We supply prosthetics workshops, and they keep asking us for a powered hand they can fit to their own forearm sockets. It's a right hand, adult medium, with four fingers and a thumb, worked by two muscle electrodes in the socket. Wearers want to pinch a key, hold a glass and carry a heavy bag, so the fingers have to settle round odd shapes. Most of them have a sound hand to help set things up. They also need a quick way to freeze the hand.

We'd build about 300 a year. Three-finger pinch is 30 N, fully open to closed within a second, and 40 kg must hang from the hooked fingers. It has to keep its grip with the power off. Weight is 570 g ready to wear, including the sealed silicone glove we buy in, which keeps the water out. Keep it under 230 mm from the wrist end to the longest fingertip. The palm, thumb aside, can be 95 mm wide and 45 mm thick at the knuckle end. The forearm gives you 7.4 V and 6 A at most. The wrist plugs into the standard quick-disconnect coupling: a 36 mm body with twenty 3 mm balls on a 34 mm circle, pawls that click every 30 degrees, and a six-pole coaxial connector 14 mm across. A workshop must be able to swap a broken finger with one hex key and no soldering.

It's a premium product, so spend where the wearer feels it. We're a small precision machining and gear shop. Our hobber only feeds along the gear's axis and cuts no cones, and we can pay for moulds for small parts only.

---

**What 40 kg does to a hand**

The pinch sizes the motors, but the bag sizes nearly everything else. 40 kg is 392 N. I allow a lever of just under 42 mm from the knuckle pins, a little more than the longest proximal link (38 mm), and get 16.4 N m over four fingers, or 4.1 N m each. The pinch asks much less: 15 N on each of two fingers, on pads about 66 mm from the knuckle, is 1 N m, and the coupled middle joint will add some to that. No motor has to lift the bag. It only has to be held, and held without current, so each drive needs a stage that cannot be driven backwards.

**One motor for four fingers**

A motor in each finger would settle round any shape. But the gearmotor I need for the thumb is 44 mm long, and the proximal links are 28 to 38 mm. Four of them in the palm would need four locking stages, each good for 4.1 N m, and four motor drivers. One motor with the fingers geared rigidly together is simple, but the first finger to touch stops the rest.

So one motor turns a row of three bevel differentials under the knuckles. The middle one shares torque between two outer ones, and each of those serves two fingers. A finger that meets the object stops and the others go on. Pulleys and cords could share the load too, but at the 5.5 mm radius available a cord would carry 4.1 / 0.0055 = 745 N while running over small pulleys.

The bevels are 42CrMo4, module 0.85, with 14 teeth on the side gears and 10 on the planets. Our hobber cuts no cones. Fourteen bevels a hand is 4,200 a year, in two small shapes plus a change of hub, so they are metal injection moulded and hardened.

**The worm that holds the bag**

A single-start worm of module 0.8 on a 9.2 mm pitch diameter has a lead angle of 5 degrees, against about 8 degrees of friction at rest, so it locks. Its wheel has 30 teeth and a pitch radius of 12 mm. The bag puts 16.4 / 0.012 = 1,367 N on the teeth. If one tooth takes it all at its tip, the root sees 1,367 / (7 × 0.8 × 0.36), about 680 MPa.

Bronze is the usual wheel material, and it yields at 300 to 400 MPa. Going to module 1 still leaves about 430 MPa, and it adds 3.2 mm of wheel radius and 4.1 mm of centre distance. That takes the palm from 41 to 48 mm, over the limit. So the wheel is hardened 42CrMo4, tempered a little softer than the polished worm, phosphated and run in molybdenum grease. Our hobber can cut it, as a plain helical gear, but such teeth touch the worm nearly at a point. The pressure there under the bag has to be worked out, and steel on steel will need an endurance run. The thrust goes into a 6 × 12 mm ball thrust bearing rated at 1.6 kN at rest.

The motor is 22 mm across. On the worm's own axis its front would stand 27.6 mm ahead of the differential row, and the palm's surface is only about 25 mm ahead. A spur pair of 24 and 26 teeth sets the motor back and to one side, where its 54 mm fits between wrist and gearbox.

The motor's gearhead is 27:1, and the total ratio is 27 × 26/24 × 30 = 878. At 5.8 A the row gets 0.0044 × 5.8 × 878 × 0.32, just under 7.2 N m. The middle joint turns up to 1.1 times as far as the knuckle, so a push on the pad, 28 mm beyond that joint, loads the knuckle with 15 × (0.066 + 1.1 × 0.028), about 1.45 N m. All four fingers share equally, so the row must give 5.8 N m, and 19 % is left for losses in the row and knuckles. A 24:1 gearhead would leave 9 %, which they may use up. At the very tip of a straight finger it would need 4 × 15 × (0.083 + 1.1 × 0.045), about 8 N m, which the motor does not have. At 16,000 rpm the fingers turn at 109 degrees a second.

**Fingers that plug in**

Each finger is a module: a base with an idler gear, a knuckle gear keyed to the proximal link, and a distal link with a rubber tip. The pins' ends span 19.3 mm, so the fingers stand 20 mm apart. The base drops into a socket in the frame, its idler meets the row's output gear, and one M3 screw, reached through the back cover, holds it. There is no wire in the finger.

A cord bends the middle joint. It winds on a fixed drum at the knuckle and passes over the head of the link. The effective radii are 6.1 and 5.4 mm, so the joint starts about 1.1 times as fast as the knuckle. A torsion spring opens it again. The links and bases are milled from 7075.

**A thumb set by the other hand**

A third motor could swing the thumb between key grip and pinch, but it costs mass, and the wearer has a hand free. The thumb's carrier slides and turns on a 12 mm post. Lifted 2 mm, it turns to one of three latch holes, 87 degrees from first to last. Two Hall sensors tell the controller which.

Flexion is powered. The 13 mm gearmotor lies inside the thumb and drives a second locking worm round a wheel fixed to the carrier. 30 N at the very tip, 81 mm out, needs 2.4 N m, and the drive peaks at 2.5 N m. Its worm sees only about 280 N, so this wheel can be bronze.

**Frame and skin**

Frame, gearbox cap, wrist block and motor bracket are milled 7075; 300 a year pays for no casting tools. If the bag's 392 N ever acts across a level hand at the knuckles, it puts 49 N m on the palm. The frame's spine and a bolted strut in front of the motor lie 26 mm apart and take it as push and pull of 1.9 kN. The strut's countersunk eyes have 13.5 mm² left, so they see about 140 MPa.

The covers are large, curved and carry little, so they are laser-sintered PA12, with 1.5 mm walls round the palm. Fingertips and pads are small moulded NBR parts. The glove seals the hand, so the joints have no seals.

**Wrist, wiring and control**

The coupling fixes the plug. A wave spring presses the balls out along a cone into the coupling's groove, and twelve flutes take its pawls. Supply and electrode signals come through the coaxial socket and up the middle of the wrist block to a board behind the spine. Thermal pads carry the motor bridges' heat into the spine. The thumb's leads pass through a slot in its wheel, where there are no working teeth, and lie in a slack loop for the turn. A lit button on the back cuts both bridges in hardware, and the worms then hold.

**Putting it together**

The differential row is built on the bench and laid in the frame. The cap, with its worm already in, closes over it on two dowels. Then come the finger motor, sensor board, thumb, wrist block and strut, main board, wrist plug, fingers and covers.

**Check against the brief**

- Pinch 30 N: to be tested with the fingers bent to the thumb. The very tips of straight fingers give only about 27 N, but the thumb cannot meet them there: its pin is 66 mm from the wrist end, so it reaches 66 + 81 = 147 mm at most, and they lie beyond 200 mm. On the pads it comes to 30 × 7.17 / 5.8 = 37 N before the losses in row, knuckles and cords, where a 24:1 gearhead would give 33 N. The thumb has 3 % spare at its tip.
- Closing within 1 s: not shown yet. The motors' no-load speed at 7.4 V leaves 0.1 s for the thumb's run-up and the drag of gears and glove, which must be calculated and then timed. Fingers 90 / 109 = 0.83 s; thumb 70 / 79 = 0.89 s.
- 40 kg: to be tested with a proof pull. The knuckle spur gears are tight at 745 / (3.6 × 0.5 × 0.33) = 1,250 MPa, against about 1,600 MPa yield when hardened. The class 12.9 finger screws, at an estimated 3.8 kN, the little finger's socket wall and the worm wheel's near-point contact are the other places to watch.
- Grip with power off: met at rest, with 5 degrees of lead against about 8 of friction; under vibration to be tested. The price is that the fingers cannot be opened by hand when the battery is flat. That can trap someone's hand, so the finger worm needs a release that is turned by hand through the glove. That is missed: where to reach it with the fingers closed has to be worked out.
- Quick freeze: met by the lit button; its feel through the glove is to be tested.
- Odd shapes: met from finger to finger. Within a finger the cord ties the middle joint to the knuckle, so a single finger does not wrap round an object by itself. The controller knows the row's angle, not each finger's. A glass and a key are still to be tried, in the thumb's opposed and lateral latches.
- Mass 570 g with glove: missed. Fingers 110, thumb 92, row 68 and palm 373 make about 643 g before the glove. The steel drive and stiff frame for the bag are part of that. So 73 g and the glove's mass must go; what a lighter frame and gearbox cap save has to be worked out against the bag's load. For the rest, would the buyer take a heavier hand or a lighter bag?
- Length 230 mm: met, 208. Palm 95 × 45 mm: met, 82 × 41.
- 7.4 V, 6 A: to be tested. Hardware limits the finger motor to 5.8 A and the thumb to 1.55 A. Together that is 7.35 A, so the controller rests one motor while the other peaks, and the finger motor's peak leaves just 0.2 A for the electronics. Their 3.3 V rail can take 0.25 A; if its regulator draws more than 0.2 A from the battery, the finger motor's limit must come down.
- Coupling: drawn to the standard sizes; fit and release to be tested. The ring's 0.8 mm of lift lets the balls in by 0.8 × tan 35° = 0.56 mm, and they need 0.55 mm. Tolerances can eat that 0.01 mm, so they have to be added up and the ring given more lift to cover them.
- Finger swap: met, one hex screw once the glove is off.
- Cost: not costed.

The model below does not yet have the worm's release, the wrist ring's extra lift or a lighter frame and gearbox cap, and it is not issued without them and the buyer's answer on mass.

design.py (build123d, millimetres) builds the pieces and their assembly, and ends with product, the parts list, where each made piece names the folder of its shop programs. Its other words: bodies: what moves as one, the first standing still; joins: how the copies of a body hold; joints: a tree, each at 0 in the pose drawn; stops: copies that meet at the end of a range; couples: gears, screws, belts and cables; springs: their two ends; cables: drawn only; order: each copy with the way it comes from, and how far; show: about six seconds of the product at work; stands: false if it is held, hung or bolted down; mounted: what a wall, door or bench holds; carries: the load of its use; yearly: how many are made in a year; spec: the ratings, loads, sizes and flows of such a product; drives: what moves each axis; tools: tool points with their payload. Part 1 of 3:

FILE: design.py
"""Myoelectric hand prosthesis: right hand, medium size, quick-disconnect wrist.

One motor closes the four fingers through a self-locking worm and three bevel differentials, and a cord bends each
middle joint. A second motor bends the thumb, which the wearer lifts and turns into one of three latches.
"""
import cmath
import functools
import math
from bisect import bisect
from collections import namedtuple
from itertools import accumulate

from build123d import *


# ---------------------------------------------------------------- fits and threads
RUN = 0.04  # running play, off the shaft
PRESS = 0.03  # interference, on the shaft
TIGHT, GLUE = 0.02, 0.02  # a dowel's interference, and the play of a bonded seat
CORNER, SMALL_CORNER = 1.7, 1.25  # inside corners of milled pockets
LEAD_IN, SMALL_LEAD_IN = 0.3, 0.2
PITCH = {1.6: 0.35, 2: 0.4, 2.5: 0.45, 3: 0.5, 4: 0.7}
CLEARANCE = {1.6: 1.8, 2: 2.2, 2.5: 2.7, 3: 3.4, 4: 4.1}
SHAFT_D, SHAFT_FLATS, FLAT_PLAY = 4, 3, 0.14  # two flats make light gears turn with their shafts; the round centres them, and retaining compound fills the flats' play
PIN_SEAT_D = SHAFT_D - RUN - TIGHT  # a joint pin is tight in the last eye that it enters, and turns in its bushes
KEY_PIN_D, KEY_HOLE, KEY_Z, KEY_LENGTH = 2.5, 2.57, 3, 8  # the hardened dowel that takes a knuckle gear's torque to its link

# ---------------------------------------------------------------- fingers: index, middle, ring, little
FINGER_X = (30, 10, -10, -30)
ROW_Y, KNUCKLE_Z = 3, 125
KNUCKLE_RANGE, COUPLING = 90, 1.1
FINGER_SIZE = ("standard", "long", "standard", "short")
PROXIMAL = {"standard": 34.5, "long": 38, "short": 28}  # pin to pin
TANG_END = {"standard": 30, "long": 31, "short": 21}
FRONT_SCREW_Z = {"standard": 24.5, "long": 22.5, "short": 15.2}
TIP_SCREW_Z = {"standard": 13, "long": 13, "short": 10.8}
LINK_HALF, LINK_DEPTH, BOSS_HALF, FORK_HALF = 7.7, 7.4, 8, 6.3
EYE_R, FORK_FLOOR, BOSS_R, LINK_CHAMFER = 6.4, 6.8, 4.6, 0.7
BASE_HALF, BASE_FRONT, BASE_BACK, LEDGE_Z, FOOT_Z, FOOT_CHAMFER = 6.2, -8, 7.5, -7.5, -14.6, 1.3
GEAR_X, GEAR_WIDTH, GEAR_SLOT, SLOT_FLOOR = 2.85, 3.6, 3.9, -6.8
FINGER_SCREW, FINGER_SCREW_HOLE, FINGER_THREAD = (-2, -12.3), 3.1, 4.8  # x, z under the knuckle
CORD_X, CORD_D, CORD_SLOT = -0.3, 0.8, 2.5
GROOVE_R, GROOVE_WIDTH, GROOVE_SAW, GROOVE_ANGLES = 5.7, 0.9, 10, (-25, 190)
ANCHOR, ANCHOR_D, ANCHOR_LENGTH, ANCHOR_POCKET, ANCHOR_FLOOR = (-1.5, -7), 2, 6, 3.9, 5.5  # x, z of the pin for the cord's lower eye
HEAD_R, HEAD_LEFT, HEAD_RIGHT, HEAD_STEP, BRIDGE_Z, TIP_Z = 5, -6.1, 1.7, 7.2, 5.4, 7
PAD_Z, PAD_FLOOR, PAD_THICK, PAD_SHORT, PAD_SCREW = 8.6, -5.2, 2.3, 18, 13.2
CAP_Z, CAP_FLOOR, CAP_SCREW_X, CAP_SCREW_END = 10, 5.6, 4.3, 3
POCKET_FLOOR, MOUTH_FLOOR, CORD_WAY_END, CORD_SLOT_END = -3.4, -2.2, 4.8, 11.8
LIP_R, LIP_ANGLES, LIP_END, LIP_WIDTH, THROAT_ANGLES, THROAT_WIDTH = 2.5, (15, 55), 7.3, 2.4, (190, 222), 1.6  # the cord slides over a round lip at the floor's end, and a round throat under the head
TANG_HALF, TANG_FRONT, TANG_BACK, CORD_FLOOR = 3.3, -3.6, 2.8, -2.3
EYE_PIN, EYE_PIN_D, EYE_PIN_HOLE, EYE_PIN_FRONT = (-3.9, 8.8), 1.5, 1.55, 1 - EYE_R  # y, z of the pin for its upper eye
BUSH_D, BUSH_LONG, BUSH_SHORT, BUSH_PROUD = 5.5, 6.9, 1.4, 0.05  # the ram stops on the face; in a fork its recess leaves the bronze proud to take the side rub
PIN_END, PIN_END_D, CLIP_GROOVE_D, CLIP_GROOVE = 9.65, 3.1, 2.3, 0.65
COIL_R, COIL_WIRE, COIL_TURNS, COIL_PITCH, COIL_LEG, COIL_BEND, COIL_FLOOR = 3.55, 0.5, 5.75, 0.56, 1.7, 0.6, -1.7
COIL_POCKET, LEG_HOLE, COIL_PRELOAD = 8.2, 0.8, 55  # 4.5 N mm and 390 MPa straight, 1080 MPa fully bent
# Fingertips: z, half width, front, back, fullness
TIP_ROWS = {
    "standard": [(7, 7.8, -6.3, 6.8, 4), (12, 7.5, -6.2, 6.6, 3.5), (18, 7, -5.8, 6, 3), (25, 6.7, -5.9, 4.8, 2.6), (30, 6.9, -7.4, 3.2, 2.4), (34, 6.7, -8.8, 1.5, 2.2), (42.3, 6.3, -11.6, -2, 2.1)],
    "long": [(7, 7.8, -6.3, 6.8, 4), (12, 7.6, -6.2, 6.6, 3.5), (18, 7.2, -5.8, 6.2, 3), (27, 6.7, -5.8, 4.8, 2.6), (33, 7.1, -7.6, 3, 2.4), (37, 6.8, -8.8, 1.4, 2.2), (44.8, 6.4, -11.6, -2, 2.1)],
    "short": [(7, 7.8, -6.3, 6.8, 4), (11, 7.5, -6.1, 6.5, 3.5), (16, 6.9, -5.8, 5.5, 2.8), (20, 6.7, -6.6, 4.2, 2.5), (23.5, 6.5, -7.8, 2.7, 2.2), (31.3, 6.1, -10.6, -0.8, 2.1)],
}
TIP_DOME, SMALL_HEAD_HOLE = 7, 2.5

# ---------------------------------------------------------------- differential row and finger drive
SPUR_MODULE, GEAR_TEETH, IDLER_TEETH, BACKLASH = 0.5, 22, 24, 0.05
SPUR_CENTRES = SPUR_MODULE * (GEAR_TEETH + IDLER_TEETH) / 2
IDLER_PIN_D, IDLER_BUSH_BORE, IDLER_BUSH_D = 3, 3.07, 4.5  # pressed in, the bush closes by 0.03
ROW_Z = KNUCKLE_Z - 2 * SPUR_CENTRES
OUTER_X = [(FINGER_X[0] + FINGER_X[1]) / 2 + GEAR_X, (FINGER_X[2] + FINGER_X[3]) / 2 + GEAR_X]
CENTRE_X = GEAR_X
# 40 kg on a handle in the hooked fingers put 16.4 N m on the row: 830 MPa in the bevels' roots, and 1370 N on the worm wheel's teeth
HOOK_NEWTONS, HOOK_TORQUE = 392, 16.4
BEVEL_MODULE, BEVEL_PRESSURE, SIDE_TEETH, PLANET_TEETH = 0.85, 25, 14, 10
SIDE_CONE = math.degrees(math.atan(SIDE_TEETH / PLANET_TEETH))
SIDE_TOE, PLANET_TOE, BEVEL_BACK, PLANET_TOP, PLANET_BORE = 2.75, 3.85, 5.8, 6.7, 3.07  # from the cones' apex
SIDE_GEAR_BACK = [(0, BEVEL_BACK), (4.85, BEVEL_BACK), (6.4, 3.6)]  # radius, z
PLANET_BACK = [(0, PLANET_TOP), (2.9, PLANET_TOP), (3.5, 6.45), (5, 5.4)]
HUB_D, HUB_FLATS, HUB_SEAT_END, INNER_HUB_END = 7.6, 6.6, 8.2, 8.1
HALF_SHAFT_D, HALF_SHAFT_FLATS = 5, 4.2
ROW_BUSH_D, ROW_BUSH_Z, ROW_BUSH_END, ROW_FLANGE_D, ROW_FLANGE = 10, 5.85, 8.1, 11.4, 0.5
CROSS_PIN_D, CROSS_PIN_LENGTH, PLANET_PIN_LENGTH = 3, 16, 6
CARRIER_BORE, CARRIER_FLATS, CARRIER_D, RING_WIDTH, CARRIER_HALF, CARRIER_WALL = 14.8, 13.5, 16.4, 8, 7.8, 1.9  # the planets thrust against the flats
WHEEL_SEAT_D, WHEEL_COLLAR = 17.6, 0.8
QUENCH_PLAY = 0.06  # the hardened wheel's bore is broached this much over its seat, and retaining compound fills it
SPIDER_D, SPIDER_HALF, SPIDER_CORNER = 7.4, SIDE_TOE - 0.1, 1
# Worm stages. thicker: what the wheel's teeth gain from the harder thread; crest, neck: where the thread's ends start to taper, and reach the neck
Stage = namedtuple("Stage", "module worm_d teeth width thicker crest neck neck_d")
FINGER_STAGE, THUMB_STAGE = Stage(0.8, 9.2, 30, 7, 0.05, 4.5, 6.4, 7), Stage(0.6, 7.2, 30, 5, 0.2, 3.9, 5.4, 5.4)  # leads of 5 and 4.8 degrees, under the 8 of friction at rest: they lock themselves
WORM_BACKLASH, WHEEL_SHIFT, END_FLOAT = 0.08, 0.08, 0.15
WORM_HALF, WORM_JOURNAL_D, THRUST_D, THRUST_WIDTH, WORM_BUSH_D, WORM_BUSH = 7.4, 6, 12, 4.5, 7.5, 1.8
WORM_END = WORM_HALF + THRUST_WIDTH
WORM_Y = ROW_Y - (FINGER_STAGE.module * FINGER_STAGE.teeth + FINGER_STAGE.worm_d) / 2
BEARING_EAR_R, BEARING_EAR, BEARING_SCREWS = 2.3, 2, [(side * 9.6, WORM_Y + 1.4) for side in (-1, 1)]
MOTOR_TEETH, PINION_TEETH, PINION_Z, MOTOR_ANGLE = 24, 26, 85.3, 127
MOTOR_CENTRES = SPUR_MODULE * (MOTOR_TEETH + PINION_TEETH) / 2
MOTOR_X, MOTOR_Y = MOTOR_CENTRES * math.cos(math.radians(MOTOR_ANGLE)), WORM_Y + MOTOR_CENTRES * math.sin(math.radians(MOTOR_ANGLE))
MOTOR_D, MOTOR_LENGTH, MOTOR_PILOT_D, MOTOR_SCREW_R, MOTOR_SCREW_ANGLES = 22, 54, 12, 8.5, [MOTOR_ANGLE + turn for turn in (-120, 0, 120)]

# ---------------------------------------------------------------- frame
FRAME_TOP, CAP_TOP, FRAME_HALF, FRAME_BACK, CAP_FRONT, FRAME_BOTTOM = 118.2, 116.5, 36.5, 13, -6.8, 18.5  # loaded fingers lean on the frame, so it stands higher than its cap
SPINE_FRONT, SPINE_BACK, FLANGE_Z, TROUGH_Z, CAP_FLANGE_Y = 7.8, 12, 87, 92.2, -2.5
SPINE_SEAT, LEG_TOP, FRAME_STEP = 10.3, 28.5, 11.3  # where the spine's screws bear; its legs keep the full thickness; the sides step down under the cover
CHEEK_X = -38  # a cheek closes the little finger's socket, and holds its back wall beside the screw
CARRIER_ROOM, GEAR_ROOM, BARREL_HALF, BARREL_CHAMFER, FINGER_BOSS_D = 8.5, 6.9, 7.1, 3.5, 6.2
ROOM_STEP_Z = ROW_Z + 4.3  # above it the rooms are no deeper than the sockets, so that each finger seats all round its screw
STRUT_Y, STRUT_THICK, STRUT_WIDTH, STRUT_EYE_R = -14.9, 3, 6, 5.3  # with the spine it takes the hand's bending as pull and push: 2 kN at 51 N m
STRUT_FOOT, STRUT_LENGTH, STRUT_ANGLE, STRUT_LUG, EAR_THICK, CAP_FOOT_X = (0, 21.5), 77, 102, 4, 7, 12
COUNTERBORE, COUNTERSINK = {1.6: 3.7, 2.5: 5}, {2: 4.5, 4: 9}
CAP_SCREWS = [(-20, 114), (20, 114), (-28, 90), (27.5, 90)]
CAP_DOWELS, DOWEL_D = [(-22.5, 90), (22, 90)], 2.5
DOWEL_SLIP, DOWEL_SLOT = 0.02, 0.3  # the cap slips over the first dowel with a hole, and over the second with a slot that is this much longer each way
BRACKET_Z, BRACKET_TOP, BRACKET_SCREW_X = 80.5, 85, (-19, 7)
BRACKET_SCREW_Z = (BRACKET_Z + BRACKET_TOP) / 2
BLOCK_SCREW_X, BLOCK_SCREW_Z = (-9.5, 9.5), 22
BOARD_Y, BOARD_THICK, BOARD_SCREWS = 12.5, 1, [(-13, 53), (13, 53), (-13, 85), (13, 85)]
BOARD_OUTLINE = [(-16, 30, 1.5), (16, 30, 1.5), (16, 52), (19.5, 56), (19.5, 88.5, 1.5), (-21, 88.5, 1.5), (-21, 60), (-16, 52)]
THERMAL_PAD, THERMAL_PADS = (4.5, 16, 0.6), [(-14.25, 66), (11.75, 74)]  # under the two bridges: the board squeezes them onto the spine, which takes their heat
SENSOR_Y, SENSOR_BOX, SENSOR_SCREWS = 4, (3.5, 23, 61.5, 77.2), [(9, 65), (17, 65)]
SENSOR_LEAD, VIBRATOR, LAMP_R, LAMP_ANGLES = (21.6, 64.7), (14, 53), 7.4, (90, 210, 330)
PLUGS = {"supply": (0, 30), "finger motor": (-21, 69), "thumb motor": (19.5, 74.5), "sensors": (19.5, 61.5), "vibrator": (16, 46)}  # on the board's edge

# ---------------------------------------------------------------- wrist
# The plug mates with the standard prosthetic quick-disconnect coupling: 20 balls of 3 in a cage of 36.
CAGE_D, CAGE_TOP, CAGE_BORE, BALL_COUNT, BALL_D, BALL_Z, BALL_POCKET = 36, 7.2, 31.6, 20, 3, 5.3, 3.175
# The spring wedges the balls out on a cone, into the coupling's groove. Lifted by the coupling's lip or its release cam, they fall back inside the cage.
PLUG_D, PLUG_FLANGE_D, PLUG_BOTTOM, PLUG_BORE, PLUG_WEB_Z = 29.8, 33.4, 0.4, 27.4, 8.8
BALL_R, POCKET_Z, RACE_ANGLE, BALL_LIFT, BALL_RETREAT = 17.05, BALL_Z - BALL_D / 2, 35, 0.8, 0.7
FLUTE_COUNT, FLUTE_R, FLUTE_END = 12, 13.1, 4.2  # the coupling's pawls latch the hand in these, every 30 degrees
SPIGOT_R, STOP_RIM_R = 17.1, 15.6
RING_TOP, PLATE_Z, PLATE_TOP, PLATE_D, NOTCH_ANGLES = 9.2, 10.6, 13.4, 40, (100, 220, 340)
WRIST_SCREW_R, WRIST_SCREW_ANGLES = 10.5, (90, 210, 330)
SOCKET_D, SOCKET_FLANGE_D, SOCKET_TOP = 14, 16, 15.5  # six-pole coaxial socket
BLOCK_R, BLOCK_TOP, BLOCK_EAR_Z, CABLE_BORE, LIGHTENING_D = 18.6, 25.5, 21.9, 10, 5.5

# ---------------------------------------------------------------- covers
WALL, SEAM_Y, NECK_R, COLLAR_Z = 1.5, 1.5, 20.4, 20.2
# z, left, right, front, back, fullness of back and palm
PALM_ROWS = [(COLLAR_Z, -24.3, 24.4, -23.4, 23, (2.1, 2.1)), (27, -24.6, 25.6, -23.1, 22.8, (2.3, 2.2)), (36, -25.3, 27.5, -22.5, 22.4, (2.6, 2.3)),
             (47, -28, 30.5, -21.9, 21.8, (2.9, 2.4)), (58, -32.2, 33.5, -21.4, 21, (3.1, 2.5)), (69, -36.4, 36.3, -21.4, 20.3, (3.4, 2.6)),
             (80, -39.2, 38.6, -22, 19.6, (3.8, 2.6)), (94, -41.4, 39.3, -22.5, 18.6, (4.8, 2.6)), (103, -41.9, 39.9, -22.5, 17.8, (6, 2.6)),
             (112, -42, 40, -22.4, 16.6, (7, 2.6)), (125, -41.8, 39.8, -22, 15.2, (7, 2.6))]
NOTCH_Z, NOTCH_HALF, CREST_Z, RIM_Z = 116.7, 8.5, 123.6, 119.8
WINDOW = [(4.6, 46, 40), (5.4, 30, 6), (8.8, 26.7, 4.5), (50, 26.7), (50, 83.4), (32, 81.1, 8), (18, 76.5, 20), (4.6, 73.8, 3)]
SIDE_SCREWS = [(-38.2, 94), (35.9, 85.4), (-21.6, 32.6)]
SIDE_SCREW_Y, PALM_SCREW_Y, FINGER_SCREW_Y = -4.5, -17.5, 14.5
INSERT_D, INSERT_BOSS_R = 3, 3.1
PINION_GAP = 0.6  # to the palm cover, which gives under a gripped object
BUTTON_Z, LIGHT_RING_D, BUTTON_D, BUTTON_TOP = 43, 19.5, 17.1, 22.1
WELL_Y, WELL_HOLE, LIGHT_FLANGE, SWITCH_TOP = 19.3, 14, 0.8, 15.7

# ---------------------------------------------------------------- thumb
POST_X, POST_Y, POST_D, POST_BORE, POST_HEAD_D, POST_SPIGOT_D, SPIGOT_LENGTH = 13, -10, 12, 10.5, 13.2, 5, 2.4
THUMB_TURN, LATCHES, LIFT = 40, (-3, 40, 84), 2  # from the palm's plane: lateral, neutral, opposed
HUB_R, THUMB_BUSH_D, LOWER_HUB, UPPER_HUB, ARM_HALF = 7.9, 13.4, (42, 46.5), (69, 73.5), 5.9
LATCH_R, LATCH_ANGLE, LATCH_D, LATCH_DEPTH, LATCH_GROOVE = 9, 125, 2.5, 2.8, 1.2
MAGNET_D, MAGNET_LENGTH, HALL_Z = 3, 4, UPPER_HUB[1] + 1  # the sensors lie beyond the magnet's end, where its field crosses their board
INDEX_THICK, INDEX_SCREW_X, INDEX_HOLE, MAGNET_SEAT, SIDE_THREAD = 5, (8, 17), 2.6, 3.1, 4.4
INDEX_SCREW_Z = LOWER_HUB[0] - INDEX_THICK / 2
PIVOT_U, PIVOT_Z, THUMB_LEAN, THUMB_RANGE = 30, 66, 34, (-10, 60)  # u: out from the post
KEY_PIN, NOSE_R, WHEEL_SLOT_END, HUB_STEP = (-5.2, 0), 5.8, 54.5, 3.5
LEAD_WAY_R, LEAD_WAY_WIDTH, LEAD_WAY_ANGLES = 10, 4.8, (64, 130, 196)  # the leads slide where the wheel has no teeth
THUMB_WORM_X = (THUMB_STAGE.module * THUMB_STAGE.teeth + THUMB_STAGE.worm_d) / 2
CORE_BORE, CORE_BORE_END, CORE_SHOULDER_D, CORE_BARREL_R, THUMB_THRUST_WIDTH = 9, 11.4, 7.4, 5.7, 4
THUMB_SHOULDERS = (WORM_BUSH + END_FLOAT - CORE_BORE_END, CORE_BORE_END - WORM_BUSH - THUMB_THRUST_WIDTH)
CORE_EYE_R, CORE_FLOOR, CORE_BRIDGE, CORE_TOP, FLANGE_TOP = 4.3, 7.3, 7.7, 12.2, 15.2
FLANGE_SCREWS, TONGUE_X, TONGUE_TOP, TONGUE_HALF, SHELL_SCREW = [(5.6, -5.5), (5.6, 5.5)], (2.1, 5.9), 22.5, 3.2, (4, 20.2)
THUMB_MOTOR_D, THUMB_MOTOR_LENGTH, THUMB_PILOT_D, THUMB_SCREW_R, TANG_SLOT, TANG_FLOOR, THUMB_WORM_TOP = 13, 44, 6, 5, 1.6, 11.5, 13.7
THUMB_SCREW_GRIP = 1.3  # the flange under the heads of the motor's screws
BASE_SCREWS, HOOD_SCREW, DRUM_SCREW = [(15, 42.8), (20.5, 56)], (24, 69.5), (9, -9.6)
DRUM, DOME, LOBE_R = (22.4, 10.2, 3.3), (12.2, 8.9, 2.5), 4  # radius, half width, fullness
# Thumb shell: along the thumb, half width, pad side, nail side, fullness
SHELL_ROWS = [(-6, 12.1, -11, 23.5, 2.9), (8, 12.1, -11, 23.5, 2.9), (14, 11.8, -7.1, 23.4, 2.8), (21, 11.2, -1.3, 23.1, 2.6), (30, 10.5, 2.4, 22.6, 2.4),
              (40, 10, 3.9, 22.1, 2.3), (52, 9.6, 4.2, 21.4, 2.3), (62, 9.5, 3.2, 20.9, 2.5), (70, 9.4, 3, 20.6, 2.7), (80.6, 9.2, 3.8, 20.6, 2.8)]
# Base cover: u, half width, underside, fullness
BASE_ROWS = [(-3, 9.3, 13, 7), (3, 9.25, 17.3, 6.5), (9, 8.6, 24.8, 5.3), (13, 9.1, 29.2, 4.8), (18, 10.2, 33.8, 4.4), (22, 11.1, 36.7, 4.1), (27, 11.8, 39.4, 3.5),
             (34.5, 12.1, 41.9, 3.1), (41, 11.7, 44.5, 2.9), (47.1, 10.4, 49.3, 2.8), (51.5, 7.9, 54.9, 2.6), (53.4, 5.5, 59.5, 2.4)]
BASE_BOTTOM, HOOD_SEAM = 27.3, [(8.8, 64.2), (27.9, 59.5)]
# Hood: u, half width, top
HOOD_ROWS = [(8.6, 8.2, 70.4), (12, 8.9, 72.3), (18, 10.2, 73.3), (22, 11.1, 73.5), (27, 11.8, 73.5), (32, 12, 73.5)]

# ---------------------------------------------------------------- sketches and features
X, Y, Z = Vector(1, 0, 0), Vector(0, 1, 0), Vector(0, 0, 1)
EYE = "eye"
CUT, KEEP = Mode.SUBTRACT, Mode.INTERSECT


def polar(r, degrees, about=(0, 0)):
    return about[0] + r * math.cos(math.radians(degrees)), about[1] + r * math.sin(math.radians(degrees))


def outline(*corners):
    """A sketch through corners, anticlockwise: (u, v) is sharp, (u, v, r) rounded, and (u, v, r, EYE) is wrapped round a circle about (u, v)."""
    centres = [complex(*c[:2]) for c in corners]
    eyes = [c[2] if len(c) > 3 else 0 for c in corners]
    ways = []
    for k in range(len(corners)):
        span, rise = centres[k] - centres[k - 1], eyes[k] - eyes[k - 1]
        ways.append(span / complex(math.sqrt(abs(span) ** 2 - rise ** 2), rise))
    turns = []
    for corner, centre, eye, into, out in zip(corners, centres, eyes, ways, ways[1:] + ways[:1]):
        back = corner[2] * math.tan(abs(cmath.phase(out / into)) / 2) if len(corner) == 3 else 0
        turns.append([Vector(p.real, p.imag) for p in (centre - into * (back + 1j * eye), into, centre + out * (back - 1j * eye))])
    edges = []
    for (_, _, last), (start, way, end) in zip(turns[-1:] + turns, turns):
        if (start - last).length > 1e-6:
            edges.append(Edge.make_line(last, start))
        if (end - start).length > 1e-6:
            edges.append(Edge.make_tangent_arc(start, way, end))
    return Face(Wire(edges))


def rectangle(u0, u1, v0, v1, r=0):
    return outline((u0, v0, r), (u1, v0, r), (u1, v1, r), (u0, v1, r))


def circle(u, v, r):
    return Face(Wire.make_circle(r, Plane((u, v, 0))))


def slot(a, b, r):
    return outline((*a, r, EYE), (*b, r, EYE))


def sector(r, start, end, about=(0, 0)):
    a, m, b = (polar(r, angle, about) for angle in (start, (start + end) / 2, end))
    return Face(Wire([Edge.make_line(about, a), Edge.make_three_point_arc(a, m, b), Edge.make_line(b, about)]))


def two_flats(d, across):
    """A round of diameter d with a flat above and below."""
    u, v = math.sqrt(d * d - across * across) / 2, across / 2
    return Face(Wire([Edge.make_three_point_arc((u, -v), (d / 2, 0), (u, v)), Edge.make_line((u, v), (-u, v)),
                      Edge.make_three_point_arc((-u, v), (-d / 2, 0), (-u, -v)), Edge.make_line((-u, -v), (u, -v))]))


def four_flats(d, across):
    return (two_flats(d, across) & Rot(0, 0, 90) * two_flats(d, across)).face()


def across(axis, level=0):
    """The sketch plane square to an axis: its u and v are y, z across x; x, z across y; x, y across z."""
    return {"x": Plane.YZ.offset(level), "y": Plane.XZ.offset(-level), "z": Plane.XY.offset(level)}[axis]


def prism(axis, sketch, start, end, mode=Mode.ADD):
    """Extrudes a sketch along an axis between two levels."""
    return extrude(across(axis, start) * sketch, amount=abs(end - start), dir={"x": X, "y": Y, "z": Z}[axis] * math.copysign(1, end - start), mode=mode)


def turned(*profile, place=Location(), mode=Mode.ADD):
    """Revolves a profile of (radius, z) about the z axis of a place."""
    return revolve(place * (Plane.XZ * outline(*profile)), axis=Axis(Plane(place).origin, Plane(place).z_dir), mode=mode)


def at(point, along=Z, turn=0):
    """The place whose z axis runs along a direction. Its x axis is the upright, or x if it is upright itself, turned about z."""
    return Plane(point, x_dir=X if abs(along.Z) > 0.9 else Z, z_dir=along).location * Rot(0, 0, turn)


def hole(point, into, d, depth, chamfer=0):
    mouth = [(d / 2, chamfer), (d / 2 + chamfer, 0)] if chamfer else [(d / 2, 0)]
    turned((0, 0), (0, depth), (d / 2, depth), *mouth, place=at(point, into), mode=CUT)


def tapped(point, into, d, depth):
    """A blind thread, and the core hole that runs on under it."""
    hole(point, into, d, depth)
    hole(point, into, d - PITCH[d], depth + 1.5 * PITCH[d] + 0.05)


def sleeve(bore, d, length, edge=0.15):
    """A ring on z = 0 with its edges broken."""
    with BuildPart() as part:
        turned((bore / 2 + edge, 0), (d / 2 - edge, 0), (d / 2, edge), (d / 2, length - edge), (d / 2 - edge, length), (bore / 2 + edge, length), (bore / 2, length - edge), (bore / 2, edge))
    return part.part


def teeth(module, count, cone=0, backlash=BACKLASH, pressure=20, root=1.25, round_root=False):
    """Involute teeth, the first on the x axis. With a pitch cone: a bevel gear's section, 1 from its apex."""
    shrink = math.cos(math.radians(cone))
    pitch_r = module * count / 2 / shrink
    base_r, root_r, tip_r = pitch_r * math.cos(math.radians(pressure)), pitch_r - root * module, pitch_r + module
    involute = lambda r: math.tan(a := math.acos(min(base_r / r, 1))) - a
    half = lambda r: ((math.pi * module / 2 - backlash) / 2 / pitch_r + involute(pitch_r) - involute(r)) / shrink
    size = lambda r: r * shrink / (pitch_r * shrink / math.tan(math.radians(cone)) - (r - pitch_r) * math.sin(math.radians(cone))) if cone else r
    edges, step = [], 2 * math.pi / count
    foot_r = base_r if base_r > root_r + 0.05 else root_r
    corner_r = foot_r if round_root else root_r
    for k in range(count):
        spot = lambda r, angle: Vector(*polar(size(r), math.degrees(k * step + angle)))
        for side in (-1, 1):
            edges.append(Edge.make_three_point_arc(*(spot(r, side * half(r)) for r in (foot_r, pitch_r, tip_r))))
            if foot_r > corner_r:
                edges.append(Edge.make_line(spot(root_r, side * half(root_r)), spot(foot_r, side * half(foot_r))))
        edges.append(Edge.make_three_point_arc(*(spot(tip_r, f * half(tip_r)) for f in (-1, 0, 1))))
        edges.append(Edge.make_three_point_arc(spot(corner_r, half(corner_r)), spot(root_r, step / 2), spot(corner_r, step - half(corner_r))))
    return Face(Wire.combine(edges)[0])


# ---------------------------------------------------------------- sculpted bodies
def section(x, y0, y1, z0, z1, n, mid, side):
    """The outline across X at x: y0 to y1 wide at height mid, z0 to z1 high. n: 2 an ellipse, 6 nearly square; (above, below)."""
    y, half, edges, spans = (y0 + y1) / 2, (y1 - y0) / 2, [], 18
    for high, power in zip((z1 - mid, z0 - mid), n):
        turns = [k * math.pi / 400 for k in range(401)]
        rise = [abs(math.sin(t)) ** (2 / power) if 0 < k < 400 else 0 for k, t in enumerate(turns)]
        fine = [Vector(x, y + half * math.copysign(abs(math.cos(t)) ** (2 / power), math.cos(t)), mid + high * r) for t, r in zip(turns, rise)]
        run = [0, *accumulate((b - a).length for a, b in zip(fine, fine[1:]))]
        spots = [(bisect(run, s := run[-1] * k / spans) - 1, s) for k in range(1, spans)]
        points = [fine[0], *(fine[i] + (fine[i + 1] - fine[i]) * ((s - run[i]) / (run[i + 1] - run[i])) for i, s in spots), fine[-1]]
        ways = [Vector(0, 0, way * high).normalized() * (run[-1] / spans) for way in (1, -1)]
        edges.append(Edge.make_spline(points, ways, parameters=list(range(spans + 1)), scale=False))
    return Wire([edges[side < 0], Edge.make_line((x, y0, mid), (x, y1, mid))] if side else edges)


def even(rows):
    """Rows at even steps, on curves that pass through the given ones and never overshoot them."""
    flat = [(*r[:5], *(r[5] if isinstance(r[5], tuple) else (r[5], r[5])), r[6]) for r in rows]
    steps = [math.hypot(b[0] - a[0], max(abs(v - u) for u, v in zip(a[1:5], b[1:5]))) for a, b in zip(flat, flat[1:])]
    rates = [[(v - u) / h for u, v in zip(a, b)] for a, b, h in zip(flat, flat[1:], steps)]
    slopes = [rates[0], *([2 * p * q / (p + q) if p * q > 0 else 0 for p, q in zip(a, b)] for a, b in zip(rates, rates[1:])), rates[-1]]
    out, count = [], 26
    for i in range(count):
        s, k = i * sum(steps) / (count - 1), 0
        while k < len(steps) - 1 and s > steps[k]:
            s, k = s - steps[k], k + 1
        t, h = s / steps[k], steps[k]
        r = [(1 + 2 * t) * (1 - t) ** 2 * a + t * (1 - t) ** 2 * h * p + t * t * (3 - 2 * t) * b + t * t * (t - 1) * h * q for a, b, p, q in zip(flat[k], flat[k + 1], slopes[k], slopes[k + 1])]
        out.append((*r[:5], (r[5], r[6]), r[7]))
    return out


def body(rows, plane, wall=0.0, dome=0.0, side=0):
    """A smooth solid along the plane's X through rows (x, y0, y1, z0, z1, n, mid), closed by a dome of that depth at its far end.
    With wall: the room inside it. side: 1 or -1 gives only what lies above or below mid; a room then reaches 1 past it."""
    if wall:
        slope = lambda k, i: (rows[min(k + 1, len(rows) - 1)][i] - rows[max(k - 1, 0)][i]) / (rows[min(k + 1, len(rows) - 1)][0] - rows[max(k - 1, 0)][0])
        rows = [(r[0], *(r[i] + wall * math.hypot(1, slope(k, i)) * (1 if i % 2 else -1) for i in range(1, 5)), r[5], r[6] - side) for k, r in enumerate(rows)]
    if dome:
        x, y0, y1, z0, z1, n, mid = rows[-1]
        rows, drift = rows[:-1], (mid - rows[-2][6]) / (x - rows[-2][0])
        for f in (0.99, 0.97, 0.93, 0.87, 0.8, 0.7, 0.6, 0.5, 0.4, 0.3, 0.2, 0.1):
            back = dome * (1 - math.sqrt(1 - f * f))
            centre = mid - drift * back
            rows.append((x - back, y0 * f, y1 * f, centre + (z0 - mid) * f, centre + (z1 - mid) * f, n, centre))
    return Solid.make_loft([plane * section(*r, side) for r in even(rows)])


UPRIGHT = Plane((0, 0, 0), x_dir=Z, z_dir=Y)


def barrel(size, grow=0.0):
    """A rounded wheel about the y axis: radius, half width and fullness, grown all round."""
    r, half, n = size[0] + grow, size[1] + grow, size[2]
    points = [(r * math.sin(t) ** (2 / n), -half * math.copysign(abs(math.cos(t)) ** (2 / n), math.cos(t))) for t in (math.radians(a) for a in (3, 10, 22, 36, 52, 68, 82, 98, 112, 128, 144, 158, 170, 177))]
    rim = Edge.make_spline([(0, -half), *points, (0, half)], [(1, 0), (-1, 0)])
    return Solid.revolve(Face(Wire([rim, Edge.make_line((0, half), (0, -half))])), 360, Axis.Y).rotate(Axis.Y, 135)


# ---------------------------------------------------------------- fingers; origins on the pins
def pin_eyes(centre, into, half):
    """A fork's two eyes: the pin slides through the first, and is pressed into the second."""
    hole(Vector(centre) - into * half, into, SHAFT_D, half, LEAD_IN)
    hole(centre, into, PIN_SEAT_D, half)


def make_knuckle_base():
    with BuildPart() as part:
        waist = polar(EYE_R, 218)
        with BuildSketch(across("x", -BASE_HALF)):
            add(outline((BASE_FRONT, FOOT_Z + 0.5), (BASE_FRONT + 0.5, FOOT_Z), (BASE_BACK - 0.5, FOOT_Z), (BASE_BACK, FOOT_Z + 0.5), (BASE_BACK, 3, 3),
                        (4.8, FORK_FLOOR - 0.02), (2.2, FORK_FLOOR - 0.02), (0, 0), (waist[0], 0), (waist[0], LEDGE_Z, CORNER), (BASE_FRONT, LEDGE_Z)))
            Circle(EYE_R)
            add(outline(polar(EYE_R, 120), polar(12, 120), polar(12, 188), polar(EYE_R, 188)), mode=CUT)  # flat on the drum
        extrude(amount=2 * BASE_HALF)
        prism("y", rectangle(GEAR_X - GEAR_SLOT / 2, GEAR_X + GEAR_SLOT / 2, FOOT_Z - 1, 8), SLOT_FLOOR, BASE_BACK, CUT)
        for side in (-1, 1):  # lead-in
            prism("y", outline((side * BASE_HALF, FOOT_Z), (side * (BASE_HALF - FOOT_CHAMFER), FOOT_Z), (side * BASE_HALF, FOOT_Z + FOOT_CHAMFER)), BASE_FRONT, BASE_BACK, CUT)
        with BuildSketch(across("x", CORD_X - GROOVE_WIDTH / 2)):  # the cord's groove, with the saw's run-outs
            add(sector(GROOVE_R + GROOVE_SAW, *GROOVE_ANGLES))
            with Locations([polar(GROOVE_R + GROOVE_SAW / 2, a) for a in GROOVE_ANGLES]):
                Circle(GROOVE_SAW / 2 - 0.01)
            Circle(GROOVE_R, mode=CUT)
        extrude(amount=GROOVE_WIDTH, mode=CUT)
        for side in (-1, 1):
            hole((side * BASE_HALF, 0, 0), -X * side, BUSH_D, BASE_HALF, SMALL_LEAD_IN)
        hole((-BASE_HALF, 0, -SPUR_CENTRES), X, IDLER_PIN_D - TIGHT, 2 * BASE_HALF, SMALL_LEAD_IN)
        hole((ANCHOR[0], BASE_BACK, ANCHOR[1]), -Y, ANCHOR_POCKET, BASE_BACK - ANCHOR_FLOOR)
        hole((ANCHOR[0], BASE_BACK, ANCHOR[1]), -Y, ANCHOR_D + GLUE, ANCHOR_LENGTH + 0.2)
        hole((ANCHOR[0], BASE_BACK, ANCHOR[1]), -Y, ANCHOR_D - 0.2, ANCHOR_LENGTH + 0.7)
        tapped((FINGER_SCREW[0], BASE_BACK, FINGER_SCREW[1]), -Y, 3, FINGER_THREAD)
    return part.part


def cap_screws(size):
    return [(CAP_SCREW_X, CAP_Z + CAP_SCREW_END), (CAP_SCREW_X, CAP_Z + PROXIMAL[size] - PAD_SHORT - CAP_SCREW_END)]


def cord_arcs(size):
    """Five points (y, z) along the lip, and along the throat, each from its shallow end."""
    length, (start, end) = PROXIMAL[size], LIP_ANGLES
    lip_centre = POCKET_FLOOR - polar(LIP_R, start)[0], length - LIP_END - polar(LIP_R, end)[1]
    return [[polar(r, a + (b - a) * k / 4, centre) for k in range(5)] for r, (a, b), centre in ((LIP_R, LIP_ANGLES, lip_centre), (HEAD_R, THROAT_ANGLES, (0, length)))]


def cord_groove(arc, width):
    """A hollow groove whose bottom follows an arc; it is open toward the arc's shallow end."""
    (y0, z0), (y1, z1) = arc[0], arc[-1]
    r = math.copysign(width / 2, z1 - z0)
    sections = [slot((CORD_X, z + r), (CORD_X, z1 + 1.05 * r), width / 2) for _, z in arc]
    add(Solid.make_loft([(across("y", y) * sketch).outer_wire() for (y, _), sketch in zip(arc, sections)]), mode=CUT)
    prism("y", sections[0], y0, 2 * y0 - y1, CUT)


def make_proximal_link(size="standard"):
    length = PROXIMAL[size]
    pad_end, cap_end, band = PAD_Z + length - PAD_SHORT, CAP_Z + length - PAD_SHORT, length - 7.6
    with BuildPart() as part:
        with BuildSketch(across("x", -LINK_HALF)):
            add(outline((0, 0, EYE_R, EYE), (LINK_DEPTH, 5), (LINK_DEPTH, length + 1, 3), (4.4, length + BRIDGE_Z - 0.02), (2, length + BRIDGE_Z - 0.02), (0, length, HEAD_R, EYE),
                        (-4.2, band, CORNER), (0.7 - LINK_DEPTH, band), (-LINK_DEPTH, band - 0.7), (-LINK_DEPTH, 6)))
        extrude(amount=2 * LINK_HALF)
        prism("x", circle(0, 0, BOSS_R), -BOSS_HALF, BOSS_HALF)
        prism("x", circle(0, length, BOSS_R - 0.4), 0, BOSS_HALF)
        for x in (-1, 1):
            for y in (-1, 1):
                corner = (x * LINK_HALF, y * LINK_DEPTH)
                prism("z", outline(corner, (corner[0] - x * LINK_CHAMFER, corner[1]), (corner[0], corner[1] - y * LINK_CHAMFER)), -EYE_R, length + HEAD_R, CUT)
        prism("y", rectangle(-FORK_HALF, FORK_HALF, -8, FORK_FLOOR), -8, 8, CUT)
        prism("y", rectangle(-9, HEAD_LEFT, length - HEAD_STEP, length + 6), -8, 8, CUT)  # room for the distal link's cheek
        prism("y", rectangle(HEAD_RIGHT, FORK_HALF, length - HEAD_STEP, length + 6), -8, 8, CUT)  # and for its lug
        prism("y", rectangle(-9, 9, PAD_Z, pad_end), -8, PAD_FLOOR, CUT)
        prism("y", rectangle(-9, 9, CAP_Z, cap_end), CAP_FLOOR, 8, CUT)
        # The cord's way, from the back of the drum to the front of the head
        prism("y", rectangle(-6.5, 1.4, CAP_Z + 0.9, cap_end - 0.9, CORNER), POCKET_FLOOR, 8, CUT)
        prism("y", slot((CORD_X, cap_end - 4), (CORD_X, length - CORD_WAY_END - CORD_SLOT / 2), CORD_SLOT / 2), POCKET_FLOOR, 8, CUT)
        prism("z", slot((CORD_X, -9), (CORD_X, 3.8), CORD_SLOT / 2), 0, CORD_SLOT_END, CUT)
        prism("y", slot((CORD_X, band + 1.1), (CORD_X, length - 4.2), 0.9), -8, MOUTH_FLOOR, CUT)
        for arc, width in zip(cord_arcs(size), (LIP_WIDTH, THROAT_WIDTH)):
            cord_groove(arc, width)
        pin_eyes((0, 0, 0), X, BOSS_HALF)
        hole((GEAR_X, 0, KEY_Z), Z, KEY_PIN_D - TIGHT, KEY_LENGTH)
        hole((GEAR_X, 0, KEY_Z), Z, KEY_PIN_D - 0.2, KEY_LENGTH + 0.5)
        hole((BOSS_HALF, 0, length), -X, BUSH_D, 2 * BOSS_HALF, SMALL_LEAD_IN)
        hole((HEAD_LEFT, 0, length), X, COIL_POCKET, COIL_FLOOR - HEAD_LEFT)
        hole((COIL_FLOOR, COIL_R, length), X, LEG_HOLE, 2.2)  # the spring's fixed leg
        hole((0, PAD_FLOOR, length - PAD_SCREW), Y, 1.6, POCKET_FLOOR - PAD_FLOOR)
        for x, z in cap_screws(size):
            tapped((x, CAP_FLOOR, z), -Y, 1.6, 3.6)
    return part.part


def tang(size):
    return outline((EYE_PIN_FRONT, TIP_Z), (TANG_BACK, TIP_Z), (TANG_BACK, TANG_END[size] - 12, 6), (-0.6, TANG_END[size], 1), (TANG_FRONT, TANG_END[size], 1),
                   (TANG_FRONT, EYE_PIN[1] + 3.2, 3.5), (EYE_PIN_FRONT, EYE_PIN[1] + 0.9, 1))


def make_distal_link(size="standard"):
    with BuildPart() as part:
        with BuildSketch(across("x", -LINK_HALF)):
            add(outline((0, 0, EYE_R - 0.1, EYE), (EYE_R - 0.1, TIP_Z), (EYE_PIN_FRONT, TIP_Z)))
            add(rectangle(-8, -5.6, -8, 8), mode=CUT)
        extrude(amount=2 * LINK_HALF)
        prism("x", circle(0, 0, BOSS_R), -BOSS_HALF, 0)
        prism("x", tang(size), -TANG_HALF, TANG_HALF)
        prism("y", rectangle(HEAD_LEFT - 0.1, HEAD_RIGHT + 0.1, -8, BRIDGE_Z), -8, 8, CUT)
        prism("y", rectangle(FORK_HALF - 0.1, 9, -8, BRIDGE_Z), -8, 8, CUT)
        pin_eyes((0, 0, 0), X, BOSS_HALF)
        prism("x", slot((0.45, -8), (0.45, -COIL_R - 0.1), 0.7), -BOSS_HALF, HEAD_LEFT, CUT)  # the spring's moving leg slides in here
        prism("y", slot((CORD_X, 3), (CORD_X, EYE_PIN[1] + 1.3), 1.1), -8, CORD_FLOOR, CUT)
        hole((-TANG_HALF, *EYE_PIN), X, EYE_PIN_HOLE, 2 * TANG_HALF)
        hole((0, TANG_FRONT, FRONT_SCREW_Z[size]), Y, 1.6, TANG_BACK - TANG_FRONT)
        tapped((0, TANG_BACK, TIP_SCREW_Z[size]), -Y, 1.6, 3)
    return part.part


@functools.cache
def tip_body(size):
    return body([(z, -half, half, front, back, n, (front + back) / 2) for z, half, front, back, n in TIP_ROWS[size]], UPRIGHT, dome=TIP_DOME)


def tip_screws(size):
    """Where each head bears, and the way out."""
    return [(Vector(0, TANG_FRONT - 1, FRONT_SCREW_Z[size]), -Y), (Vector(0, TANG_BACK + 1, TIP_SCREW_Z[size]), Y)]


def make_fingertip(size="standard"):
    with BuildPart() as part:
        add(tip_body(size))
        prism("x", tang(size), -TANG_HALF, TANG_HALF, CUT)
        for seat, out in tip_screws(size):
            hole(seat, -out, 1.7, 1)
            hole(seat, out, SMALL_HEAD_HOLE, 6)
    return part.part

def make_finger_pad(size="standard"):
    front = PAD_FLOOR - PAD_THICK
    with BuildPart() as part:
        with BuildSketch(across("z", PAD_Z)):
            add(outline((-LINK_HALF, front, 1.9), (LINK_HALF, front, 1.9), (LINK_HALF, PAD_FLOOR), (-LINK_HALF, PAD_FLOOR)))
        extrude(amount=PROXIMAL[size] - PAD_SHORT)
        hole((0, front, PROXIMAL[size] - PAD_SCREW), Y, SMALL_HEAD_HOLE, PAD_THICK - 1)
        hole((0, front, PROXIMAL[size] - PAD_SCREW), Y, 1.7, PAD_THICK)
    return part.part


def make_finger_cap(size="standard"):
    top, end = LINK_DEPTH + 0.1, CAP_Z + PROXIMAL[size] - PAD_SHORT
    with BuildPart() as part:
        with BuildSketch(across("z", CAP_Z + 0.15)):
            add(outline((-LINK_HALF, CAP_FLOOR), (LINK_HALF, CAP_FLOOR), (LINK_HALF, top, 1), (-LINK_HALF, top, 1)))
        extrude(amount=end - CAP_Z - 0.3)
        prism("y", slot((CORD_X, end - 2), (CORD_X, PROXIMAL[size] - CORD_WAY_END - CORD_SLOT / 2), CORD_SLOT / 2 - 0.2), CAP_FLOOR, top)  # tongue that shuts the cord's way
        for x, z in cap_screws(size):
            hole((x, top, z), -Y, 3.5, 0.9)
            hole((x, top, z), -Y, CLEARANCE[1.6], 2)
    return part.part


def make_joint_pin():
    r, groove, end = (SHAFT_D - RUN) / 2, CLIP_GROOVE_D / 2, PIN_END_D / 2
    half = [(r, BOSS_HALF - 0.2), (r - 0.2, BOSS_HALF), (groove, BOSS_HALF), (groove, BOSS_HALF + CLIP_GROOVE), (end, BOSS_HALF + CLIP_GROOVE), (end, PIN_END - 0.6), (end - 0.6, PIN_END), (0, PIN_END)]
    with BuildPart() as part:
        turned(*[(x, -z) for x, z in reversed(half)], *half)
    return part.part


def flats(width, start, end, count=2):
    for k in range(count):
        prism("z", Rot(0, 0, 360 / count * k) * rectangle(-10, 10, width / 2, 10), start, end, CUT)


def make_long_bush():
    return sleeve(SHAFT_D, BUSH_D + PRESS, BUSH_LONG)


def make_short_bush():
    return sleeve(SHAFT_D, BUSH_D + PRESS, BUSH_SHORT, 0.1)


COIL_OFFSET = math.degrees(math.atan(COIL_BEND / COIL_R))  # the legs stand this far beyond the coil's ends
COIL_START, COIL_WRAP = 180 - COIL_OFFSET, 360 * COIL_TURNS - 2 * COIL_OFFSET


def make_return_spring():
    """A left-hand torsion spring along z; both legs are bent out along its axis. The moving leg is at -z."""
    steps = round(COIL_WRAP / 15)
    coil = [Vector(*polar(COIL_R, COIL_START - COIL_WRAP * k / steps), COIL_PITCH * COIL_WRAP / 360 * k / steps) for k in range(steps + 1)]

    def leg(end, onward, up):
        bend = [end + (onward * math.sin(a) + up * (1 - math.cos(a))) * COIL_BEND for a in map(math.radians, (30, 60, 90))]
        return bend + [bend[-1] + up * (COIL_LEG * k / 5) for k in range(1, 6)]

    points = leg(coil[0], Vector(*polar(1, COIL_START + 90)), -Z)[::-1] + coil + leg(coil[-1], Vector(*polar(1, COIL_START - COIL_WRAP - 90)), Z)
    with BuildPart() as part:
        with BuildLine() as path:
            Spline(*points, tangents=(Z, Z))
        with BuildSketch(Plane(points[0])):
            Circle(COIL_WIRE / 2)
        sweep(path=path.line)
    return part.part


def spur_gear(count, bore):
    with BuildPart() as part:
        extrude(teeth(SPUR_MODULE, count), amount=GEAR_WIDTH, dir=Z)
        prism("z", bore, 0, GEAR_WIDTH, CUT)
    return part.part


def make_worm_pinion():
    return spur_gear(PINION_TEETH, two_flats(SHAFT_D, SHAFT_FLATS))


def make_knuckle_gear():
    """The key's hole lies among teeth that never come into mesh."""
    with BuildPart() as part:
        add(spur_gear(GEAR_TEETH, circle(0, 0, SHAFT_D / 2)))
        hole((0, 0, GEAR_WIDTH / 2), X, KEY_HOLE, FORK_FLOOR)
    return part.part


def make_idler_gear():
    return spur_gear(IDLER_TEETH, circle(0, 0, IDLER_BUSH_D / 2))


def make_idler_bush():
    return sleeve(IDLER_BUSH_BORE, IDLER_BUSH_D + PRESS, GEAR_WIDTH)


def make_output_gear():
    return spur_gear(GEAR_TEETH, four_flats(HUB_D, HUB_FLATS))


def make_motor_gear():
    return spur_gear(MOTOR_TEETH, two_flats(SHAFT_D + RUN, SHAFT_FLATS + FLAT_PLAY))  # the motor's shaft is as sold


# ---------------------------------------------------------------- differentials; origins at the cones' apex
# The bevels are metal injection moulded, since the hob cuts no cones
@functools.cache
def bevel_gear(count, cone, toe, *back):
    """Straight teeth between a flat toe and a turned back."""
    wire = teeth(BEVEL_MODULE, count, cone, pressure=BEVEL_PRESSURE).outer_wire()
    with BuildPart() as part:
        add(Solid.make_loft([Pos(0, 0, z) * wire.transform_geometry(Matrix([[z, 0, 0, 0], [0, z, 0, 0], [0, 0, z, 0], [0, 0, 0, 1]])) for z in (toe - 0.2, back[0][1] + 0.2)], ruled=True))
        turned((0, toe), (back[-1][0], toe), *reversed(back), mode=KEEP)
    return part.part


def bevel_with_hub(hub_d, end):
    with BuildPart() as part:
        add(bevel_gear(SIDE_TEETH, SIDE_CONE, SIDE_TOE, *SIDE_GEAR_BACK))
        turned((0, BEVEL_BACK), (hub_d / 2, BEVEL_BACK), (hub_d / 2, end - LEAD_IN), (hub_d / 2 - LEAD_IN, end), (0, end))
    return part.part


def make_outer_side_gear():
    end = HUB_SEAT_END + GEAR_WIDTH
    with BuildPart() as part:
        add(bevel_with_hub(HUB_D - RUN, end))
        flats(HUB_FLATS - RUN, HUB_SEAT_END, end, 4)
        hole((0, 0, end), -Z, HALF_SHAFT_D, end)
    return part.part


def make_row_bush():
    """Its flange takes the side gear's thrust. Frame and cap shut round it."""
    r, bore, length, edge = ROW_BUSH_D / 2, HUB_D / 2, ROW_BUSH_END - ROW_BUSH_Z, 0.1
    with BuildPart() as part:
        turned((bore + edge, 0), (ROW_FLANGE_D / 2, 0), (ROW_FLANGE_D / 2, ROW_FLANGE), (r, ROW_FLANGE), (r, length - edge), (r - edge, length), (bore + edge, length), (bore, length - edge), (bore, edge))
    return part.part


def make_inner_side_gear():
    with BuildPart() as part:
        add(bevel_with_hub(HUB_D - RUN, INNER_HUB_END))
        prism("z", four_flats(HALF_SHAFT_D, HALF_SHAFT_FLATS), 0, INNER_HUB_END, CUT)
    return part.part


def make_planet():
    with BuildPart() as part:
        add(bevel_gear(PLANET_TEETH, 90 - SIDE_CONE, PLANET_TOE, *PLANET_BACK))
        hole((0, 0, 0), Z, PLANET_BORE, PLANET_TOP)
    return part.part


HALF_SHAFT_IN, HALF_SHAFT_OUT = OUTER_X[0] - CENTRE_X - SIDE_TOE - 0.2, HUB_SEAT_END + GEAR_WIDTH
HALF_SHAFT_SHOULDER = OUTER_X[0] - CENTRE_X - INNER_HUB_END


def make_half_shaft():
    """The hub carries an outer differential's cross pin; the square at -z goes into a side gear of the middle one."""
    r, hub, out = (HALF_SHAFT_D - RUN) / 2, SPIDER_HALF, HALF_SHAFT_OUT
    with BuildPart() as part:
        turned((0, -HALF_SHAFT_IN), (r - LEAD_IN, -HALF_SHAFT_IN), (r, LEAD_IN - HALF_SHAFT_IN), (r, -hub), (SPIDER_D / 2, -hub), (SPIDER_D / 2, hub), (r, hub), (r, out - LEAD_IN), (r - LEAD_IN, out), (0, out))
        flats(HALF_SHAFT_FLATS - RUN, -HALF_SHAFT_IN, -HALF_SHAFT_SHOULDER, 4)
        hole((0, -5, 0), Y, PLANET_BORE, 10)
    return part.part


def make_carrier_ring():
    with BuildPart() as part:
        add(Pos(0, 0, -RING_WIDTH / 2) * sleeve(CARRIER_FLATS - 1, CARRIER_D, RING_WIDTH, 0.2))
        prism("z", two_flats(CARRIER_BORE, CARRIER_FLATS), -RING_WIDTH, RING_WIDTH, CUT)
        hole((0, -10, 0), Y, CROSS_PIN_D - TIGHT, 20)
    return part.part


WHEEL_SEAT = (-CENTRE_X - FINGER_STAGE.width / 2, -CENTRE_X + FINGER_STAGE.width / 2)


def cup_profile(bore):
    """The seat ends in a collar for the wheel; each lid stops in a recess."""
    r, seat, recess, end, floor = (CARRIER_D - GLUE) / 2, (WHEEL_SEAT_D - GLUE) / 2, CARRIER_BORE / 2, CARRIER_HALF, CARRIER_HALF - CARRIER_WALL
    start, collar = WHEEL_SEAT[0], WHEEL_SEAT[1] + WHEEL_COLLAR
    inside = [(recess + SMALL_LEAD_IN, end), (recess, end - SMALL_LEAD_IN), (recess, floor), (bore / 2, floor)]
    return [(r - SMALL_LEAD_IN, -end), (r, SMALL_LEAD_IN - end), (r, start), (seat - LEAD_IN, start), (seat, start + LEAD_IN), (seat, collar), (r, collar), (r, end - SMALL_LEAD_IN), (r - SMALL_LEAD_IN, end),
            *inside, *[(x, -z) for x, z in reversed(inside)]]


def make_carrier_cup():
    with BuildPart() as part:
        turned(*cup_profile(CARRIER_FLATS - 1))
        prism("z", four_flats(CARRIER_BORE, CARRIER_FLATS), -CARRIER_HALF, CARRIER_HALF, CUT)
        flats(CARRIER_D - GLUE, -CARRIER_HALF, WHEEL_SEAT[1], 4)
        for into in (X, Y):
            hole(-into * 10, into, CROSS_PIN_D - TIGHT, 20)
    return part.part


def make_carrier_lid():
    return sleeve(HUB_D, CARRIER_BORE - GLUE, CARRIER_WALL)


def make_spider():
    """A square block that carries the inner ends of the middle differential's two short pins on its long one."""
    with BuildPart() as part:
        with BuildSketch():
            RectangleRounded(SPIDER_D, SPIDER_D, SPIDER_CORNER)
        extrude(amount=SPIDER_HALF, both=True)
        for into in (X, Y):
            hole(-into * 5, into, PLANET_BORE, 10)
    return part.part


def helix_angle(stage):
    return math.degrees(math.atan(stage.module / stage.worm_d))


def worm_wheel(stage):
    """Right-hand teeth about z, either side of z = 0. They run in molybdenum grease."""
    twist = math.degrees(stage.width * math.tan(math.radians(helix_angle(stage))) / (stage.module * stage.teeth))
    wire = teeth(stage.module, stage.teeth, backlash=-stage.thicker, root=1.25 - WHEEL_SHIFT, round_root=True).outer_wire()
    return Solid.make_loft([Location((0, 0, side * stage.width / 2), (0, 0, side * twist)) * wire for side in (-1, 1)], ruled=True)


def make_finger_wheel():
    """Only a quarter of it works: turned on by one flat, it has new teeth."""
    # Hardened steel, since its teeth hold the hook load. It is tempered softer than the polished worm, and manganese phosphated against scuffing
    with BuildPart() as part:
        add(worm_wheel(FINGER_STAGE))
        prism("z", four_flats(WHEEL_SEAT_D + QUENCH_PLAY, CARRIER_D + QUENCH_PLAY), -FINGER_STAGE.width, FINGER_STAGE.width, CUT)
    return part.part


def thumb_wheel_from(rim):
    width = THUMB_STAGE.width
    with BuildPart() as part:
        add(rim)
        with BuildSketch():
            SlotArc(Edge.make_three_point_arc(*(polar(LEAD_WAY_R, a) for a in LEAD_WAY_ANGLES)), LEAD_WAY_WIDTH)
        extrude(amount=width, both=True, mode=CUT)
        hole((0, 0, width), -Z, SHAFT_D, 2 * width)
        hole((*KEY_PIN, width), -Z, KEY_PIN_D, 2 * width)
    return part.part


def make_thumb_wheel():
    """From hard-drawn bronze bar."""
    return thumb_wheel_from(worm_wheel(THUMB_STAGE))


def worm_gap(stage):
    """The lead, the tip's and the root's radius, and the gap's width at the root."""
    lead, r = math.pi * stage.module, stage.worm_d / 2
    return lead, r + stage.module, r - 1.25 * stage.module, lead / 2 + stage.thicker + WORM_BACKLASH - 2.5 * stage.module * math.tan(math.radians(20))


def worm_profile(stage, *ends, stock=0.0):
    """ends: the lower and the upper journal, each (diameter, shoulder, end)."""
    sides = []
    for way, (d, shoulder, end) in zip((-1, 1), ends):
        r, lead_in, neck = d / 2 + stock, LEAD_IN + stock, stage.neck_d / 2
        sides.append([(worm_gap(stage)[1], way * stage.crest), (neck, way * stage.neck), (neck, shoulder), (r, shoulder), (r, end - way * lead_in), (r - lead_in, end), (0, end)])
    return sides[0][::-1] + sides[1]


def worm(stage, *ends):
    """A single right-hand thread between two journals; a gap lies on the x axis at z = 0."""
    lead, tip, root, width = worm_gap(stage)
    wide = width / 2 + (tip + 0.1 - root) * math.tan(math.radians(20))
    gap = Plane.XZ * outline((root, -width / 2), (tip + 0.1, -wide), (tip + 0.1, wide), (root, width / 2))
    turn = Solid.sweep(gap, Wire([Edge.make_helix(lead, lead, stage.worm_d / 2)]), is_frenet=True)
    with BuildPart() as part:
        turned(*worm_profile(stage, *ends), place=Rot(0, 0, 50))
        turns = math.ceil(stage.neck / lead + 0.25)
        for k in range(-turns, turns):
            add(Pos(0, 0, k * lead) * turn, mode=CUT, clean=False)
    return part.part


PINION_SEAT, FINGER_WORM_TOP = (PINION_Z - ROW_Z, PINION_Z + GEAR_WIDTH - ROW_Z), WORM_END + WORM_BUSH
FINGER_JOURNALS = [(SHAFT_D - RUN, -WORM_HALF, PINION_SEAT[0]), (WORM_JOURNAL_D - RUN, WORM_HALF, FINGER_WORM_TOP - 0.1)]
THUMB_JOURNALS = [(SHAFT_D - RUN, THUMB_SHOULDERS[0], -CORE_BORE_END), (SHAFT_D - RUN, THUMB_SHOULDERS[1], THUMB_WORM_TOP)]


def make_finger_worm():
    # The threading tool's corners leave R0.25 in the thread's root, which is drawn sharp
    with BuildPart() as part:
        add(worm(FINGER_STAGE, *FINGER_JOURNALS))
        flats(SHAFT_FLATS - FLAT_PLAY, *PINION_SEAT)
    return part.part


def make_thumb_worm():
    with BuildPart() as part:
        add(worm(THUMB_STAGE, *THUMB_JOURNALS))
        prism("z", rectangle(-3, 3, -TANG_SLOT / 2, TANG_SLOT / 2), TANG_FLOOR, THUMB_WORM_TOP, CUT)  # takes the motor's tang, and passes no thrust to it
    return part.part


def make_worm_bush():
    return sleeve(WORM_JOURNAL_D, WORM_BUSH_D + PRESS, WORM_BUSH)


def make_thumb_worm_bush():
    return sleeve(SHAFT_D, CORE_BORE - GLUE, WORM_BUSH)


BEARING_SPIGOT = ROW_Z - WORM_HALF - END_FLOAT - TROUGH_Z
